Builders of packing, handling and woodworking machines need a directional valve that runs one double-acting air cylinder from two remote air signals, with no electricity at the valve. It has five ports and three positions. One signal extends the cylinder and the other retracts it. With no signal the valve returns to rest by itself, shuts off the supply and vents both cylinder lines, so that a fitter can push the cylinder by hand.

It works indoors, in any position, on air filtered to 40 microns and not oiled. Signal pressure may be at its lowest while supply is at its highest. Users bolt it to a machine frame from the side, or down onto a plate. A solenoid-operated sister is planned and should share what it can, with an air feed taken from the middle of the valve.

This is a middle-priced catalogue product: cost matters, but a leaking valve costs more. The maker is a pneumatics firm with sawing, CNC machining, presses and an assembly line. It buys castings, mouldings, forgings, profiles, sheet parts, springs, seals, coatings and standard hardware from regular suppliers.

| Target | Value |
|---|---|
| Volume | 10,000 a year |
| Main ports | five, ISO 228-1 G1/2, flat seat 28 mm |
| Signal ports | two, ISO 228-1 G1/8, for fittings with a 14 mm hexagon |
| Supply and signal pressure | 1.5 to 8 bar |
| Flow | at least 1,500 l/min at 6 bar with 1 bar drop |
| Switching rate | 2 cycles a second |
| Temperature | -5 to 70 °C |
| Mounting screws | M4 socket head |
| Envelope | 210 x 42 x 65 mm |
| Mass | at most 0.70 kg |

# The design

**What the brief asks of the inside**

1. *Passage.* Choked air passes about 0.2 l/s per mm² per bar absolute, and a drop from 7 to 6 bar absolute gives about 0.6 of that. For 25 l/s: 25 / (0.2 x 7 x 0.6) = 30 mm². With a flow coefficient of about 0.62, every open path needs about 48 mm².

2. *Force.* The hard case for shifting is a 1.5 bar signal with 8 bar in the valve. The hard case for strength is 8 bar on the signal. The return gets no help from air, so a spring must beat seal friction, also after a long rest.

**A balanced spool with soft seals**

3. *Spool, not poppets.* A poppet on an 8 mm seat holds 50 mm² x 0.8 MPa = 40 N shut at 8 bar, which a weak signal would have to overcome. A spool whose seals share one diameter has no axial force from the supply. A lapped metal spool would be balanced too, but leaks and dislikes unoiled air. I choose a 15 mm bore with six bought NBR profile seals on the spool, greased for life.

4. *Ports on two faces.* Five 28 mm seats in a row need 140 mm. With a 30 mm spring section and two 32.5 mm end caps that makes 235 mm, over the limit of 210. Three below (3, 1, 5) and two above (2, 4) fit a 90 mm body: three seats at 30.5 mm pitch span 89 mm.

5. *Switching edges.* Outlets 2 and 4 each have a chamber of 20 mm diameter, with edges 12 and 20 mm from the middle. The seals stand at 9.5, 17.5 and 38 mm on each side. At rest the inner pair lies on lands and shuts the supply, while the outer pair stands free and vents both outlets. Stroke is 5 mm each way. At about half stroke one outer seal shuts its exhaust, just before an inner seal opens the supply.

6. *Keeping the seals whole.* The chamber flanks slope at 45° and run into the lands with a 2 mm radius. A switching seal sits 2.65 mm deep in its collar, and the chamber's wall leaves it only 2.35 mm to lift, which helps to keep it in its groove. Ports 1, 3 and 5 open through windows in 0.3 mm reliefs, which the seals cross only at assembly.

7. *Narrowest place.* At an open seal, the gap from collar to flank is 1.24 mm at a mean diameter of 15.2 mm: π x 15.2 x 1.24 = 59 mm². The windows have 79 mm² each, but collars stand under part of them. Even clear, two windows in series with the gap act like 1 / √(2/79² + 1/59²) = 41 mm², under the 48 needed. So the windows or the gap must grow, and then the flow needs a test.

**Finding the centre against friction**

8. *One caged spring, not two opposed ones.* Two opposed springs of 3 N/mm have no net force at centre. With about 15 N of running drag, the spool could stop 15 / 6 = 2.5 mm off, where the supply opens. Stopping within 0.2 mm needs 75 N/mm together, or 375 N at full stroke, which a weak signal cannot give. So one preloaded spring spreads two seats. The spool's neck and the housing's recess are both 26 mm long, and that fixes the centre.

9. *Spring.* Stainless wire of 1.8 mm, 20 mm outside, 5 active coils, 38 mm free: 70,000 x 1.8⁴ / (8 x 18.2³ x 5) = 3.05 N/mm. Fitted at 22 mm it gives 49 N; at 17 mm, 64 N. I estimate drag at 24 N with 8 bar inside and 40 N after a rest.

**Pushing hard enough at 1.5 bar**

10. *Separate pistons.* The 15 mm spool end would give 27 N. The spring and all drag, now with the second piston's, ask for about 94 N from rest and 91 N at full stroke. A 25 mm piston gives 74 N and fails. At 32 mm, 804 mm² x 0.15 MPa = 121 N.

11. *Stops.* The driving piston lands on the body or the housing, so its 643 N at 8 bar does not pass through the retaining clip. The clip carries the spring, and the spool's own momentum if it overshoots. The pistons are loose and merely push, so the end blocks need no precise alignment with the bore.

12. *No gaskets.* Piston seals and spool end seals hold all pressure inside. The room in front of each piston breathes through a 5 x 0.6 mm notch in the cap's joint face. The notch runs out through both sides of the cap: a frame behind the valve would cover a single mouth at the spring end, and trapped air could hold up that piston.

**Blocks, materials and processes**

13. *Body:* 6061-T6, sawn from extruded bar 38 x 58 mm. A casting this thick would have pores, which five large threads and a bore would open. Ports have flat floors 20 mm deep, to leave 1.2 to 1.5 mm over the reliefs and lands. Left solid, the body would bring the valve to 0.73 kg, 30 g too much. So each flank has a milled pocket of 36 x 32 x 7 mm beside the outlet that lies further from it: 2 x 7.97 cm³ x 2.7 g/cm³ = 43 g less. The pockets come first, so that they can't pull the finished bore out of round. The bore is reamed in one pass before the lands are rounded, then the body is anodised and painted with bore and threads masked.

14. *Spring housing:* 6063-T6 hollow extrusion, sawn, faced and bored. Keeping the spring out of the cap lets one cap fit both ends.

15. *Caps:* die-cast A380. 20,000 a year carry a die, and cored pockets save mass. Cylinder and pilot thread are machined.

16. *Spool:* 6061-T6, turned with all seal grooves in one chucking, hard anodised. *Pistons:* acetal, turned, so no parting line crosses the seal's groove. *Seats:* acetal, moulded.

17. *Mounting:* two cross holes and two upright holes, 4.5 mm, counterbored for M4. The exhaust ports sit 0.8 mm off the middle so that their seats clear the upright holes.

18. *Solenoid sister:* a drilling at the front is where its air feed will start. Here it stops blind and a 4 mm ball closes it. The feed's run from the supply and on to the pilots isn't in the model yet; it has to be laid out to show that the sister can share this body. The front pocket ends 6 mm from the drilling's axis, and can be left out if the sister's feed needs the room.

**Bought parts**

- Six profile seals 15 x 9 x 1.4; two piston lip seals 32 x 24 x 3.25
- One DIN 6799 clip, size 7; one 4 mm stainless ball
- Two M4x35 and two M4x65 pan head screws, four spring washers. Both lengths go 8.1 mm into the body. At 2 N m a pair clamps with about 2 x 2 / (0.2 x 0.004) = 5,000 N, against 643 N of air.

**Order of assembly**

1. Press the ball into the body.
2. Stretch six seals onto the spool over a cone.
3. Slide seat, spring and seat onto the neck, compress them and push in the clip.
4. Grease the spool and push it in, plain end first.
5. Slide the housing over the spring.
6. Fit lip seals to the pistons, lips toward the pilot port, and pistons to the caps.
7. Lay the blocks in a corner fixture, fit caps, washers and screws, and tighten alternately.
8. Cycle at 1.5 and 8 bar and test for leaks.

**Check against the brief**

| Target | Verdict |
|---|---|
| 10,000 a year | not shown; the processes suit, but the body's machining time has to be worked out |
| G1/2 ports, 28 mm seats | met at nominal sizes only; the exhaust seats clear the upright holes by only 0.05 mm, and the outlet seats clear their counterbores by 0.09 mm. The general ±0.1 mm can use that up, so these places need closer tolerances |
| G1/8 ports, 14 mm hexagon | met, 16.2 mm across corners on an 18 mm spot face |
| 1.5 to 8 bar | to be tested; 121 N against about 94 N at the low end |
| 1,500 l/min | missed by the sum, 41 mm² against 48; to be tested once windows or gap are larger |
| Return to rest | to be tested; 64 N against about 40 N after a rest, 49 N against 24 N close to centre |
| 2 cycles a second | to be tested |
| -5 to 70 °C | to be tested; materials suit, and the pistons keep their play |
| Any position | met, spool and pistons weigh under 1 N against 49 N of spring |
| 40 micron air, not oiled | to be tested for seal wear |
| M4 mounting | met from the side, 7 mm heads in 7.5 mm counterbores; missed on a plain plate, which would cover the three lower ports |
| Envelope | met, 185 x 38 x 58 mm within 210 x 42 x 65 |
| Mass | met at nominal sizes, 0.73 - 0.043 = 0.69 kg against 0.70; paint and tolerances must fit in the 10 g left, so a sample has to be weighed |
| Middle price | not costed; quotes and machining times must settle it before release |

The pockets in the body's flanks leave 2 mm of wall at the outlet chambers, 2.3 mm to the exhaust ports' floors and 3.5 mm to the outlet threads, and the milling adds cost. Five G1/2 ports leave thin walls: 2.2 mm from an exhaust thread to a cap screw, 1.25 mm outside an upright hole, and 0.8 mm between that hole and the upper cap screw's hole. Drilling depths need control. Nothing but the fixture lines up the blocks. All the force margins rest on estimated seal drag, so a sample must confirm it first.

A question for the buyer before release: on a plate, may the valve lie on its back, screwed down through the cross holes with all five ports free? If not, it needs an angle bracket that lifts the lower fittings clear, and that takes it past 65 mm in height. The model has no such bracket; its height has to be worked out from the fittings that the buyer uses.

design.py (build123d, millimetres) builds the pieces and their assembly, and ends with product, the parts list, where each made piece names the folder of its shop programs. Its other words: bodies: what moves as one, the first standing still; joins: how the copies of a body hold; joints: a tree, each at 0 in the pose drawn; stops: copies that meet at the end of a range; followers: pushed along until they touch; springs: their two ends; order: each copy with the way it comes from, and how far; show: about six seconds of the product at work; stands: false if it is held, hung or bolted down; mounted: what a wall, door or bench holds; in_place: wound, tied or threaded where it sits; yearly: how many are made in a year; spec: the ratings, loads, sizes and flows of such a product; tolerances: datums, sizes and fits that matter, by piece.

FILE: design.py
"""5/3 spool valve with two air pilots: spring-centred, both outlets vented at centre, G1/2."""
from math import copysign, isclose, radians, sin, tan

from build123d import *


# Section shared by body, spring housing and caps; the spool's axis is its middle
HEIGHT, EDGE_R = 58, 1.2
WIDTH, BODY_L, HOUSING_L, CAP_L = 38, 90, 30, 32.5
END, SIDE, TOP = BODY_L / 2, WIDTH / 2, HEIGHT / 2

# Air ports, ISO 228-1 G1/2, each in a flat seat of 28: 2 and 4 on top, 3, 1 and 5 underneath
PORT_D, PORT_PITCH, PORT_CORE, TOP_MOUTH = 20.955, 1.814, 19, 23
PORT_THREAD, PORT_DEPTH, BOTTOM_MOUTH = 14.5, 20, 21.5
PORT_TAPPED = PORT_THREAD + 1.5 * PORT_PITCH  # full thread, and the lead of a form E tap
OUTLET_X, OUTLET_Y = 17, 2
EXHAUST_X, EXHAUST_Y = 30.5, 0.8  # set over, so that the seat clears the upright hole
TOP_PORTS = [(-OUTLET_X, OUTLET_Y), (OUTLET_X, -OUTLET_Y)]
BOTTOM_PORTS = [(-EXHAUST_X, EXHAUST_Y), (0, 0), (EXHAUST_X, -EXHAUST_Y)]  # seen from below

# Spool bore. The seals switch in the outlets' two chambers, over sloping flanks that run into the lands with a radius
BORE, STROKE = 15, 5
CHAMBER_X, CHAMBER_L, CHAMBER_D, LAND_R = 16, 8, 20, 2  # 45 degree flanks; a seal first touches the radius at 19 degrees
CHAMBER_H = (CHAMBER_D - BORE) / 2
RELIEF_X, LEAD_H, LEAD_ANGLE = 28, 0.3, 20  # reliefs and ramps take the seals past the windows of 1, 3 and 5 at assembly
LEAD_L = LEAD_H / tan(radians(LEAD_ANGLE))
WINDOW_W, WINDOW_L, WINDOW_Z = 6, 14.5, 3
TOP_WINDOWS, BOTTOM_WINDOWS = [-CHAMBER_X, CHAMBER_X], [-RELIEF_X, 0, RELIEF_X]

# Mounting: two cross holes and two upright holes, counterbored for ISO 4762 M4
MOUNT_D, CROSS_Z, CROSS_MOUTH, SINK_D = 4.5, -17.5, 7.5, 10
CROSS_MOUTH_L = 8
CROSS_HOLES = [(-EXHAUST_X / 2, CROSS_Z), (EXHAUST_X / 2, CROSS_Z)]  # midway between the ports, with 2.5 of wall to each
UPRIGHT_X, UPRIGHT_Y, SINK_L = 30.5, 15.5, 4  # clear of the cap screw's hole
UPRIGHTS = [(UPRIGHT_X, -UPRIGHT_Y), (-UPRIGHT_X, UPRIGHT_Y)]

# A ball is pressed onto the floor of the cross drilling that solenoid versions carry on to their pilots
BALL_D, BALL_SUNK, PLUG_Z, PLUG_MOUTH = 4, 2.1, 21.5, 5.4
PLUG_D, DRILL_POINT = 3.95, 118  # blind in this version
PLUG_TIP = BALL_SUNK + BALL_D / 2 / sin(radians(DRILL_POINT / 2))

# A milled pocket in each flank saves mass, beside the outlet that lies further from that flank
POCKET_X, POCKET_Z, POCKET_L, POCKET_H, POCKET_DEEP, POCKET_R = 24, 8.5, 36, 32, 7, 4  # leaves 2 to the chamber

# Cap screws, DIN 7985 M4 on DIN 127 washers; all four go 8.1 into the body
SCREW_Y, SCREW_Z = 14.5, 22  # clear of exhausts and counterbores
SCREWS = [(-SCREW_Y, SCREW_Z), (SCREW_Y, -SCREW_Z)]
SCREW_D, SCREW_CORE, SCREW_THREAD, SCREW_DRILLED = 4, 3.3, 9.5, 10.6  # blind
SCREW_CLEAR, SCREW_VOID = 4.5, 5  # cast in the caps, extruded in the housing
SHORT_SCREW, LONG_SCREW = 35, 65
WASHER_D, WASHER_BORE, WASHER_T = 7.6, 4.1, 0.9
HEAD_D, HEAD_H, HEAD_RIM, HEAD_TOP, DRIVE_L, DRIVE_W, DRIVE_H = 8, 3.1, 1.4, 4.9, 4.4, 1, 2

# Six pneumatic profile seals, NBR 70 Shore A, greased; their crowns are pressed in by 0.15 and drag about 3 N each.
# They are stretched 6% into grooves that are deeper than a chamber leaves them room to lift
SEAL_D, BEAD, WEB, GROOVE_D, GROOVE_W = 15.3, 1.4, 0.8, 9, 1.6
# A seal leaves or meets its land at the chamber's edge, so an exhaust shuts at half stroke, just before the supply opens
INNER_RING, OUTER_RING = CHAMBER_X - (CHAMBER_L + STROKE) / 2, CHAMBER_X + (CHAMBER_L - STROKE) / 2
END_RING = 38
RINGS = [-END_RING, -OUTER_RING, -INNER_RING, INNER_RING, OUTER_RING, END_RING]

# Spool: its two end collars guide it; the four switching collars never touch the lands
GUIDE_D, GUIDE_L, COLLAR_D, COLLAR_L, BEVEL_D, WAIST_D, BREAK, CENTRE_L = 14.9, 10, 14.3, 4, 12.5, 9, 0.3, 2.5
COLLARS = [(-END, GUIDE_L - END, GUIDE_D), *[(x - COLLAR_L / 2, x + COLLAR_L / 2, COLLAR_D) for x in RINGS[1:-1]], (END - GUIDE_L, END, GUIDE_D)]
NOSE, TAIL = END + STROKE, -END - HOUSING_L - STROKE  # the driving piston lands on body or housing and ends the stroke

# Centring: neck and recess are equally long; the seats' plastic sleeves meet and buffer the spool if it overshoots
RECESS_D, RECESS_L, TAIL_HOLE, OVERSHOOT = 23.5, 26, 17, 0.4
SEAT_D, SEAT_T, SLEEVE_D, SEAT_BORE = 21.5, 2, 15.4, 9.3
TRAVEL = STROKE + OVERSHOOT
SEAT_L = (RECESS_L - TRAVEL) / 2
# 49 N at centre and 64 N shifted, against the drag of four spool seals and a piston: 15 N, 24 N at 8 bar, about 40 N after a rest
SPRING_D, WIRE, COILS, SPRING_FREE = 20, 1.8, 5, 38
SPRING_L = RECESS_L - 2 * SEAT_T
CLIP_BORE, CLIP_D, CLIP_T, CLIP_GAP = 7, 14, 0.9, 5.8  # DIN 6799 7
CLIP_GROOVE, CLIP_SLOT = 6.95, 1  # the standard's 7 h11 x 0.94 to 0.99 once anodised
CLIP_X = -END - RECESS_L
CLIP_FLANK = CLIP_X - CLIP_T  # the spring holds the clip against this side of its groove

# Cap, with a pilot port to ISO 228-1 G1/8
NOTCH, NOTCH_L, NOTCH_R, CAP_R = 12, 6.5, 4.5, 0.6
VENT_W, VENT_L = 5, 0.6
PILOT_SEAT, PILOT_SEAT_L = 18, 1
PILOT_D, PILOT_PITCH, PILOT_CORE = 9.728, 0.907, 8.8
CYLINDER_D, CYLINDER_L, CYLINDER_MOUTH = 32, 22, 33.5
WALL, END_WALL, MOAT_D, CORE_R, ROOT_R, CORE_STEP = 2.5, 4, 30.4, 1.8, 0.6, 0.8
DRAFT, PIN_DRAFT, CORE_DRAFT = 0.8, 1, 1.5

# Piston, with play to grow at 70 C: 121 N at 1.5 bar, against 91 N of spring and all seals at full stroke
PISTON_D, PISTON_L, PISTON_RING, PISTON_GROOVE, PISTON_GROOVE_W = 31.6, 10, 3, 24, 3.5
PISTON_BACK = CYLINDER_L - PISTON_L - STROKE
# Pneumatic lip seal 32 x 24 x 3.25, NBR 70 Shore A, lips toward the pilot port; about 3 N of drag
CUP_H, HEEL_W, HEEL_H, LIP_ROOT, LIP_T, LIP_FLARE = 3.25, 3.6, 1.3, 1, 0.55, 0.3

UP = (Align.CENTER, Align.CENTER, Align.MIN)


def taper(length, angle=CORE_DRAFT):
    return length * tan(radians(angle))


def bore_section():
    """Half section of the spool bore, along x."""
    land = BORE / 2
    rooms = [(x, WINDOW_W / 2, LEAD_L, LEAD_H) for x in BOTTOM_WINDOWS] + [(x, CHAMBER_L / 2 - CHAMBER_H, CHAMBER_H, CHAMBER_H) for x in TOP_WINDOWS]
    points = [(-END, 0), (-END, land + LEAD_H), (LEAD_L - END, land)]
    for x, half, flank, depth in sorted(rooms):
        points += [(x - half - flank, land), (x - half, land + depth), (x + half, land + depth), (x + half + flank, land)]
    with BuildSketch() as section:
        Polygon(*reversed([*points, (END - LEAD_L, land), (END, land + LEAD_H), (END, 0)]), align=None)
        fillet([v for v in section.vertices() if isclose(abs(abs(v.X) - CHAMBER_X), CHAMBER_L / 2)], LAND_R)
    return section.sketch


def drill_point(d):
    return d / 2 / tan(radians(DRILL_POINT / 2))


def drilling(d, depth):
    """The room that a twist drill leaves below z = 0."""
    with BuildPart() as hole:
        with BuildSketch(Plane.XZ):
            Polygon((0, 0), (0, -depth - drill_point(d)), (d / 2, -depth), (d / 2, 0), align=None)
        revolve(axis=Axis.Z)
    return hole.part


def make_body():
    top, bottom = Plane.XY.offset(TOP), Plane(origin=(0, 0, -TOP), z_dir=(0, 0, -1), x_dir=(1, 0, 0))
    front, back = Plane.XZ.offset(SIDE), Plane(origin=(0, SIDE, 0), z_dir=(0, 1, 0), x_dir=(-1, 0, 0))
    ends = [Plane.YZ.offset(END), Plane(origin=(-END, 0, 0), z_dir=(-1, 0, 0), x_dir=(0, -1, 0))]
    bore, tap_hole = bore_section(), drilling(SCREW_CORE, SCREW_DRILLED)
    plug_seat = drilling(PLUG_D, PLUG_TIP - drill_point(PLUG_D))
    with BuildPart() as body:
        with BuildSketch(Plane.YZ):
            RectangleRounded(WIDTH, HEIGHT, EDGE_R)
        extrude(amount=END, both=True)
        revolve(bore, Axis.X, mode=Mode.SUBTRACT)
        for face, ports, windows, port_mouth in ((top, TOP_PORTS, TOP_WINDOWS, TOP_MOUTH), (bottom, BOTTOM_PORTS, BOTTOM_WINDOWS, BOTTOM_MOUTH)):
            with BuildSketch(face):
                with Locations(*ports):
                    Circle(PORT_CORE / 2)
            extrude(amount=-PORT_DEPTH, mode=Mode.SUBTRACT)
            with Locations(face), Locations(*ports):
                CounterSinkHole(PORT_D / 2, port_mouth / 2, PORT_TAPPED, 90)
            with BuildSketch(face):
                with Locations(*[(x, 0) for x in windows]):
                    SlotOverall(WINDOW_L, WINDOW_W, rotation=90)
            extrude(amount=WINDOW_Z - TOP, mode=Mode.SUBTRACT)
        with BuildSketch(top):  # counterbores, open to the sides
            for x, y in UPRIGHTS:
                SlotCenterPoint((x, copysign(SIDE, y)), (x, y), SINK_D)
        extrude(amount=-SINK_L, mode=Mode.SUBTRACT)
        with Locations(top), Locations(*UPRIGHTS):
            Hole(MOUNT_D / 2)
        for flank in (front, back):
            with BuildSketch(flank):
                with Locations((-POCKET_X, POCKET_Z)):
                    RectangleRounded(POCKET_L, POCKET_H, POCKET_R)
            extrude(amount=-POCKET_DEEP, mode=Mode.SUBTRACT)
        with Locations(front), Locations(*CROSS_HOLES):
            CounterBoreHole(MOUNT_D / 2, CROSS_MOUTH / 2, CROSS_MOUTH_L)
        with Locations(front), Locations((0, PLUG_Z)):
            CounterSinkHole(PLUG_D / 2, PLUG_MOUTH / 2, BALL_SUNK, 90)
            add(plug_seat, mode=Mode.SUBTRACT)
        with Locations(*ends), Locations(*SCREWS):
            Hole(SCREW_D / 2, SCREW_THREAD)
            add(tap_hole, mode=Mode.SUBTRACT)
    return body.part


def housing_section():
    with BuildSketch() as voids:  # an even wall round the outside, the recess and the screws
        Rectangle(WIDTH - 2 * WALL, HEIGHT - 2 * WALL)
        SlotOverall(WIDTH - WALL, RECESS_D + 2 * WALL, mode=Mode.SUBTRACT)
        with Locations(*SCREWS):
            Circle(SCREW_VOID / 2 + WALL, mode=Mode.SUBTRACT)
        fillet(voids.vertices(), CORE_R)
    with BuildSketch() as section:
        RectangleRounded(WIDTH, HEIGHT, EDGE_R)
        Circle(TAIL_HOLE / 2, mode=Mode.SUBTRACT)
        add(voids.sketch, mode=Mode.SUBTRACT)
        with Locations(*SCREWS):
            Circle(SCREW_VOID / 2, mode=Mode.SUBTRACT)
    return section.sketch


def make_housing():
    """The face that lies on the body is z = 0."""
    section = housing_section()
    with BuildPart() as housing:
        extrude(section, HOUSING_L)
        Cylinder(RECESS_D / 2, RECESS_L, align=UP, mode=Mode.SUBTRACT)
    return housing.part


def cap_pocket(corner, depth, inset=0):
    """A core that keeps a wall to the cylinder and to a screw corner of this width"""
    with BuildPart() as core:
        with BuildSketch() as pocket:
            Rectangle(WIDTH - 2 * (WALL + inset), TOP - WALL - inset, align=(Align.CENTER, Align.MIN))
            Circle(CYLINDER_D / 2 + WALL + inset, mode=Mode.SUBTRACT)
            with Locations((-SIDE, TOP)):
                Rectangle(2 * (corner + WALL), HEIGHT, mode=Mode.SUBTRACT)
            fillet(pocket.vertices(), CORE_R)
        extrude(amount=depth)
        draft(core.faces().sort_by(Axis.Z)[1:-1], Plane.XY, CORE_DRAFT)
        fillet(core.edges().group_by(Axis.Z)[-1], ROOT_R)
    return core.part


def cap_shell():
    """The cap as far as the die forms it to size; the joint face is z = 0."""
    floor, deep = CAP_L - NOTCH_L, CAP_L - END_WALL
    end_face, corners = Plane.YX.offset(-CAP_L), [(TOP, -SIDE), (-TOP, SIDE)]
    cores = [cap_pocket(NOTCH, deep, CORE_STEP), cap_pocket(SIDE - SCREW_Y + SCREW_VOID / 2, floor - WALL)]
    with BuildPart() as notches:
        with BuildSketch(end_face):
            with Locations(*corners):
                RectangleRounded(2 * NOTCH, 2 * NOTCH, NOTCH_R)
        extrude(amount=NOTCH_L, taper=CORE_DRAFT)
        fillet(notches.edges().group_by(Axis.Z)[0], ROOT_R)
    with BuildPart() as cap:
        with BuildSketch():
            RectangleRounded(WIDTH, HEIGHT, EDGE_R)
        extrude(amount=CAP_L, taper=DRAFT)
        fillet(cap.edges().group_by(Axis.Z)[-1], CAP_R)
        add(notches.part, mode=Mode.SUBTRACT)
        with PolarLocations(0, 2):
            add(cores, mode=Mode.SUBTRACT)
        with Locations(*SCREWS):
            Cone(SCREW_CLEAR / 2 + taper(floor, PIN_DRAFT), SCREW_CLEAR / 2, floor, align=UP, mode=Mode.SUBTRACT)
        with BuildSketch(Plane.XZ) as moat:  # cored round the port's boss
            boss, rim, run = PILOT_SEAT / 2, MOAT_D / 2, taper(deep - CYLINDER_L)
            Polygon((boss, CYLINDER_L), (rim, CYLINDER_L), (rim - run, deep), (boss + run, deep), align=None)
            fillet(moat.vertices().group_by(Axis.Y)[-1], 2 * ROOT_R)
        revolve(axis=Axis.Z, mode=Mode.SUBTRACT)
    return cap.part


def make_cap():
    shell = cap_shell()
    with BuildPart() as cap:
        add(shell)
        with Locations(Plane.YX):
            CounterSinkHole(CYLINDER_D / 2, CYLINDER_MOUTH / 2, CYLINDER_L, 60)
        with Locations((0, 0, CAP_L)):
            CounterBoreHole(PILOT_D / 2, PILOT_SEAT / 2, PILOT_SEAT_L)
        # Vents the room behind the piston to both sides, as a frame may cover one
        Box(WIDTH, VENT_W, VENT_L, align=UP, mode=Mode.SUBTRACT)
    return cap.part


def spool_outline():
    """Half section of the spool without its grooves as (z, radius), from tail to nose."""
    waist, bevel = WAIST_D / 2, BEVEL_D / 2
    points = [(TAIL, waist - BREAK), (TAIL + BREAK, waist)]
    for a, b, d in COLLARS:
        run = d / 2 - bevel
        points += [(a, waist), (a, bevel), (a + run, d / 2), (b - run, d / 2), (b, bevel), (b, waist)]
    return points + [(NOSE - BREAK, waist), (NOSE, waist - BREAK)]


def make_spool():
    with BuildPart() as spool:
        with BuildSketch(Plane.XZ):
            Polygon((0, TAIL), *[(r, z) for z, r in spool_outline()], (taper(CENTRE_L, 30), NOSE), (0, NOSE - CENTRE_L), align=None)
            with Locations(*[(GROOVE_D / 2, z) for z in RINGS]):
                Rectangle(BORE, GROOVE_W, align=(Align.MIN, Align.CENTER), mode=Mode.SUBTRACT)
            with Locations((CLIP_GROOVE / 2, CLIP_FLANK)):
                Rectangle(WAIST_D, CLIP_SLOT, align=Align.MIN, mode=Mode.SUBTRACT)
        revolve(axis=Axis.Z)
    return spool.part


def make_seat():
    """The flange's outer face is z = 0."""
    with BuildPart() as seat:
        Cylinder(SEAT_D / 2, SEAT_T, align=UP)
        Cone(SLEEVE_D / 2, SLEEVE_D / 2 - taper(SEAT_L, PIN_DRAFT), SEAT_L, align=UP)
        fillet(seat.edges().filter_by(GeomType.CIRCLE).group_by(Axis.Z)[1].sort_by(SortBy.RADIUS)[0], ROOT_R)
        Cone(SEAT_BORE / 2, SEAT_BORE / 2 + taper(SEAT_L, DRAFT), SEAT_L, align=UP, mode=Mode.SUBTRACT)
        chamfer(seat.faces().sort_by(Axis.Z)[-1].edges(), BREAK)
    return seat.part


def make_piston():
    """The face that pushes the spool is z = 0."""
    with BuildPart() as piston:
        Cylinder(PISTON_D / 2, PISTON_L, align=UP)
        chamfer(piston.edges().filter_by(GeomType.CIRCLE), BREAK)
        with BuildSketch(Plane.XZ):
            with Locations((PISTON_GROOVE / 2, PISTON_RING)):
                Rectangle(PISTON_D, PISTON_GROOVE_W, align=Align.MIN)
        revolve(axis=Axis.Z, mode=Mode.SUBTRACT)
    return piston.part


def make_spring():
    with BuildPart() as spring:
        Cylinder(SPRING_D / 2, SPRING_L, align=UP)
        Hole(SPRING_D / 2 - WIRE)
    return spring.part


def make_spool_ring():
    """Two beads on a slim web, stretched into the groove, with the crown free."""
    foot, crown = (GROOVE_D + BEAD) / 2, (SEAL_D - BEAD) / 2
    with BuildPart() as ring:
        with BuildSketch(Plane.XZ):
            with Locations((foot, 0), (crown, 0)):
                Circle(BEAD / 2)
            with Locations((foot, 0)):
                Rectangle(crown - foot, WEB, align=(Align.MIN, Align.CENTER))
        revolve(axis=Axis.Z)
    return ring.part


def make_piston_ring():
    """The heel is z = 0; the lips are free."""
    middle, lip = (CYLINDER_D + PISTON_GROOVE) / 4, (CYLINDER_D - PISTON_GROOVE) / 4 + LIP_FLARE
    half = [(HEEL_W / 2, 0), (lip, CUP_H - LIP_FLARE), (lip - LIP_T, CUP_H), (HEEL_W / 2 - LIP_ROOT, HEEL_H)]
    with BuildPart() as ring:
        with BuildSketch(Plane.XZ):
            Polygon(*[(middle + r, z) for r, z in half], *[(middle - r, z) for r, z in reversed(half)], align=None)
        revolve(axis=Axis.Z)
    return ring.part


def make_ball():
    with BuildPart() as ball:
        Sphere(BALL_D / 2)
    return ball.part


def make_clip():
    # An E-clip, drawn without its three prongs
    with BuildPart() as clip:
        with BuildSketch():
            Circle(CLIP_D / 2)
            Circle(CLIP_BORE / 2, mode=Mode.SUBTRACT)
            Rectangle(CLIP_D, CLIP_GAP, align=(Align.MIN, Align.CENTER), mode=Mode.SUBTRACT)
        extrude(amount=CLIP_T)
    return clip.part


def make_washer():
    # A split lock washer, drawn pressed flat and without its split
    with BuildPart() as washer:
        Cylinder(WASHER_D / 2, WASHER_T, align=UP)
        Hole(WASHER_BORE / 2)
    return washer.part


def make_screw(length):
    with BuildPart() as screw:
        with BuildSketch(Plane.XZ):
            with BuildLine():
                Polyline((HEAD_TOP / 2, HEAD_H), (0, HEAD_H), (0, -length), (SCREW_D / 2, -length), (SCREW_D / 2, 0), (HEAD_D / 2, 0), (HEAD_D / 2, HEAD_RIM))
                TangentArc((HEAD_D / 2, HEAD_RIM), (HEAD_TOP / 2, HEAD_H), tangent=(0, 1))
            make_face()
        revolve(axis=Axis.Z)
        for plane in (Plane.XZ, Plane.YZ):  # cross recess
            with BuildSketch(plane):
                Polygon((-DRIVE_L / 2, HEAD_H), (-DRIVE_W, HEAD_H - DRIVE_H), (DRIVE_W, HEAD_H - DRIVE_H), (DRIVE_L / 2, HEAD_H), align=None)
            extrude(amount=DRIVE_W / 2, both=True, mode=Mode.SUBTRACT)
    return screw.part


if __name__ == "__main__":
    axis = Pos(0, 0, TOP) * Plane.YZ.location  # z along the spool, from the body's middle
    right = axis * Pos(0, 0, END)
    turned = Rot(0, 0, 180) * right
    left = turned * Pos(0, 0, HOUSING_L)
    cap, seat, piston, washer = make_cap(), make_seat(), make_piston(), make_washer()
    spool_ring, piston_ring = make_spool_ring(), make_piston_ring()
    short_screw, long_screw = make_screw(SHORT_SCREW), make_screw(LONG_SCREW)
    notches = [Pos(x, y, CAP_L - NOTCH_L) for x, y in SCREWS]
    assembly = Compound(children=[
        Pos(0, 0, TOP) * make_body(),  # Body-1
        Pos(0, -SIDE + BALL_SUNK, TOP + PLUG_Z) * make_ball(),  # Ball plug-1
        turned * make_housing(),  # Spring housing-1
        *[end * cap for end in (left, right)],  # Pilot cap
        axis * make_spool(),  # Spool-1
        *[axis * Pos(0, 0, x) * spool_ring for x in RINGS],  # Spool ring
        turned * seat,  # Spring seat-1
        axis * Pos(0, 0, CLIP_X) * seat,  # Spring seat-2
        turned * Pos(0, 0, SEAT_T) * make_spring(),  # Centring spring-1
        turned * Pos(0, 0, RECESS_L) * Rot(0, 0, -90) * make_clip(),  # Clip-1
        *[end * Pos(0, 0, STROKE) * piston for end in (left, right)],  # Piston
        *[end * Pos(0, 0, STROKE + PISTON_RING) * piston_ring for end in (left, right)],  # Piston ring
        *[end * notch * washer for end in (left, right) for notch in notches],  # Spring washer
        *[left * notch * Pos(0, 0, WASHER_T) * long_screw for notch in notches],  # Long screw
        *[right * notch * Pos(0, 0, WASHER_T) * short_screw for notch in notches],  # Short screw
    ])


def on_axis(x):
    return [x, 0, TOP]


def slide(name, travel, **more):
    return {"name": name, "type": "slide", "on": "frame", "moves": name, "at": on_axis(0), "axis": [1, 0, 0], "range": travel, **more}


def cap_screw(length):
    return {"bought": f"DIN7985 pan head screw M4x{length}, cross recess, 8.8", "material": "bolt steel 23MnB4", "finish": "zinc steel",
            "threads": [{"male": True, "d": SCREW_D, "pitch": 0.7, "from": [0, 0, 0], "to": [0, 0, -length]}]}


def flow(inlet, outlet, opened, shut):
    return {"of": "air", "bar": 8, "in": PORTS[inlet], "out": PORTS[outlet], "open": {"spool": opened}, "shut": {"spool": shut}, "bore": 8}


PORTS = {**{n: [x, y, HEIGHT - WALL] for n, (x, y) in zip((2, 4), TOP_PORTS)},
         **{n: [x, -y, WALL] for n, (x, y) in zip((3, 1, 5), BOTTOM_PORTS)}}
SPOOL_RINGS = [f"Spool ring-{n + 1}" for n in range(len(RINGS))]
LEFT, RIGHT, ABOVE = [-1, 0, 0], [1, 0, 0], [0, 0, 1]

product = {
    "name": "5/3 pneumatic spool valve, double air pilot, exhaust centre, G1/2",
    "yearly": 10000,
    "pieces": {
        "Body": {"folder": "body", "material": "aluminium 6061-T6", "finish": "#d3d7d7 paint"},
        "Spring housing": {"folder": "housing", "material": "aluminium 6063-T6", "finish": "#d3d7d7 paint"},
        "Pilot cap": {"folder": "cap", "material": "aluminium A380", "finish": "#2b2529 paint"},
        "Spool": {"folder": "spool", "material": "aluminium 6061-T6", "finish": "anodised aluminium"},
        "Spring seat": {"folder": "seat", "material": "acetal (POM)", "finish": "white plastic"},
        "Piston": {"folder": "piston", "material": "acetal (POM)", "finish": "white plastic"},
        "Centring spring": {"folder": "spring", "material": "stainless steel 304", "finish": "stainless steel"},
        "Spool ring": {"bought": "pneumatic profile seal 15 x 9 x 1.4, figure-8 section", "material": "rubber NBR", "finish": "black rubber"},
        "Piston ring": {"bought": "pneumatic piston lip seal 32 x 24 x 3.25", "material": "rubber NBR", "finish": "black rubber"},
        "Clip": {"bought": "DIN6799 7", "material": "stainless spring steel 301", "finish": "stainless steel"},
        "Ball plug": {"bought": "BALL 4", "material": "stainless steel 420", "finish": "stainless steel"},
        "Spring washer": {"bought": "DIN127 spring lock washer M4", "material": "spring steel", "finish": "zinc steel", "grams": 0.2},
        "Short screw": cap_screw(SHORT_SCREW),
        "Long screw": cap_screw(LONG_SCREW),
    },
    "bodies": {
        "frame": ["Body-1"],
        "spool": ["Spool-1", "Clip-1", *SPOOL_RINGS],
        "inner seat": ["Spring seat-1"],
        "outer seat": ["Spring seat-2"],
        "piston 14": ["Piston-1", "Piston ring-1"],
        "piston 12": ["Piston-2", "Piston ring-2"],
    },
    "joins": [["Ball plug-1", "Body-1", "press"]],
    "joints": [
        slide("spool", [-TRAVEL, TRAVEL], holds_by="load"),  # pilot air holds it shifted, the spring holds it at centre
        slide("inner seat", [-TRAVEL, 0]),
        slide("outer seat", [0, TRAVEL]),
        slide("piston 14", [-PISTON_BACK, STROKE], holds_by="load"),
        slide("piston 12", [-STROKE, PISTON_BACK], holds_by="load"),
    ],
    "stops": [
        {"joint": "piston 14", "at": STROKE, "between": ["Piston-1", "Spring housing-1"]},
        {"joint": "piston 12", "at": -STROKE, "between": ["Piston-2", "Body-1"]},
        {"joint": "piston 14", "at": -PISTON_BACK, "between": ["Piston-1", "Pilot cap-1"]},
        {"joint": "piston 12", "at": PISTON_BACK, "between": ["Piston-2", "Pilot cap-2"]},
        {"joint": "inner seat", "at": -TRAVEL, "between": ["Spring seat-1", "Spring seat-2"]},
        {"joint": "outer seat", "at": TRAVEL, "between": ["Spring seat-2", "Spring seat-1"]},
        # Shoulder or clip carries its seat all the way, and is stopped when that seat meets the other
        {"joint": "spool", "at": -TRAVEL, "between": ["Spool-1", "Spring seat-1"]},
        {"joint": "spool", "at": TRAVEL, "between": ["Clip-1", "Spring seat-2"]},
    ],
    "followers": [
        {"joint": "inner seat", "between": ["Spring seat-1", "Spool-1"], "toward": 1},
        {"joint": "outer seat", "between": ["Spring seat-2", "Clip-1"], "toward": -1},
        # Pilot air, not a spring, brings a piston up: it drives the spool, and once vented stays where the spool leaves it
        {"joint": "piston 14", "between": ["Piston-1", "Spool-1"], "toward": 1},
        {"joint": "piston 12", "between": ["Piston-2", "Spool-1"], "toward": -1},
    ],
    "springs": [{"copy": "Centring spring-1", "from": ["inner seat", on_axis(-END - SEAT_T)], "to": ["outer seat", on_axis(CLIP_X + SEAT_T)]}],
    "order": [
        {"put": ["Body-1"]},
        {"put": ["Ball plug-1"], "from": [0, -1, 0], "travel": 10},
        {"group": "spool", "steps": [
            {"put": ["Spool-1"]},
            {"put": SPOOL_RINGS, "in_place": "opened"},  # all seals are closed, and are stretched on over a cone
            {"put": ["Spring seat-1"], "from": LEFT, "travel": 45},
            {"put": ["Centring spring-1"], "from": LEFT, "travel": 45},
            {"put": ["Spring seat-2"], "from": LEFT, "travel": 30},
            {"put": ["Clip-1"], "from": ABOVE, "travel": 20}]},
        {"put": ["@spool"], "from": LEFT, "travel": 100},
        {"put": ["Spring housing-1"], "from": LEFT, "travel": 45},
        *[step for n, out, back in ((1, LEFT, RIGHT), (2, RIGHT, LEFT)) for step in (
            {"group": f"piston {n}", "steps": [{"put": [f"Piston-{n}"]}, {"put": [f"Piston ring-{n}"], "in_place": "opened"}]},
            {"group": f"pilot {n}", "steps": [{"put": [f"Pilot cap-{n}"]}, {"put": [f"@piston {n}"], "from": back, "travel": 25}]},
            {"put": [f"@pilot {n}"], "from": out, "travel": 15})],
        {"put": ["Spring washer-1", "Spring washer-2"], "from": LEFT, "travel": 15},
        {"put": ["Long screw-1", "Long screw-2"], "from": LEFT, "travel": 75},
        {"put": ["Spring washer-3", "Spring washer-4"], "from": RIGHT, "travel": 15},
        {"put": ["Short screw-1", "Short screw-2"], "from": RIGHT, "travel": 45},
    ],
    "show": [{"move": {"spool": at}, "seconds": 1.5} for at in (STROKE, 0, -STROKE, 0)],
    "stands": False,
    "mounted": ["Body-1"],
    "tolerances": {  # before coating: the fits and seal seats, and the lengths that set stroke and end play
        "Body": {"general": "ISO 2768-fH", "datums": [[-END, 0, TOP / 2]],
                 "features": [{"at": [END, 0, TOP / 2], "place": 0.05},
                              *[{"at": [side * x, BORE / 2, 0], "size": "H7", "ra": 0.4} for x in (INNER_RING, OUTER_RING + STROKE, END_RING) for side in (-1, 1)]]},
        "Spool": {"general": "ISO 2768-fH", "datums": [[(BEVEL_D + WAIST_D) / 4, 0, -END]],
                  "features": [*[{"at": [(CLIP_GROOVE + WAIST_D) / 4, 0, z], "place": 0.05} for z in (TAIL, CLIP_FLANK, NOSE)],
                               *[{"at": [GUIDE_D / 2, 0, z], "size": "h8", "ra": 0.8} for z in (GUIDE_L / 3 - END, END - GUIDE_L / 3)],
                               *[{"at": [GROOVE_D / 2, 0, z], "size": "h9", "ra": 0.8} for z in RINGS],
                               {"at": [CLIP_GROOVE / 2, 0, CLIP_FLANK + CLIP_SLOT / 2], "size": "h10"}]},
        "Spring housing": {"general": "ISO 2768-mK", "datums": [[SIDE - WALL, 0, 0]],
                           "features": [{"at": [(RECESS_D + TAIL_HOLE) / 4, 0, z], "place": 0.05} for z in (RECESS_L, HOUSING_L)]},
        "Spring seat": {"datums": [[SLEEVE_D / 2, 0, 0]], "features": [{"at": [(SLEEVE_D + SEAT_BORE) / 4, 0, SEAT_L], "place": 0.1}]},
        "Piston": {"features": [{"at": [PISTON_GROOVE / 2, 0, PISTON_RING + PISTON_GROOVE_W / 2], "size": "h10", "ra": 1.6}]},
        "Pilot cap": {"features": [{"at": [CYLINDER_D / 2, 0, CYLINDER_L / 2], "size": "H8", "ra": 0.8}]},
    },
    "spec": {
        # Either piston drives the spool, one way each; rated is its force at 1.5 bar
        "work": [{"drive": "spool", "by": "fluid", "out": "spool", "travel": 2 * STROKE, "rated": 121}],
        "size": [BODY_L + HOUSING_L + 2 * CAP_L, WIDTH, HEIGHT],
        "grams": 690,
        "celsius": [-5, 70],
        "flows": [flow(1, 4, STROKE, 0), flow(1, 2, -STROKE, 0), flow(4, 5, 0, STROKE), flow(2, 3, 0, -STROKE),
                  flow(1, 4, STROKE, -STROKE), flow(1, 2, -STROKE, STROKE), flow(4, 5, -STROKE, STROKE), flow(2, 3, STROKE, -STROKE)],
        "loads": [*[{"in": name, "bar": 8} for name in ("Body-1", "Pilot cap-1", "Pilot cap-2")],
                  {"on": "Piston-1", "newtons": 643, "way": RIGHT}, {"on": "Piston-2", "newtons": 643, "way": LEFT}],  # pilots at 8 bar
        "mates": [*[["Body-1", "G1/2 port", [x, y, HEIGHT], ABOVE] for x, y in TOP_PORTS],
                  *[["Body-1", "G1/2 port", [x, -y, 0], [0, 0, -1]] for x, y in BOTTOM_PORTS],
                  ["Pilot cap-1", "G1/8 port", on_axis(-END - HOUSING_L - CAP_L + PILOT_SEAT_L), LEFT],
                  ["Pilot cap-2", "G1/8 port", on_axis(END + CAP_L - PILOT_SEAT_L), RIGHT]],
    },
}
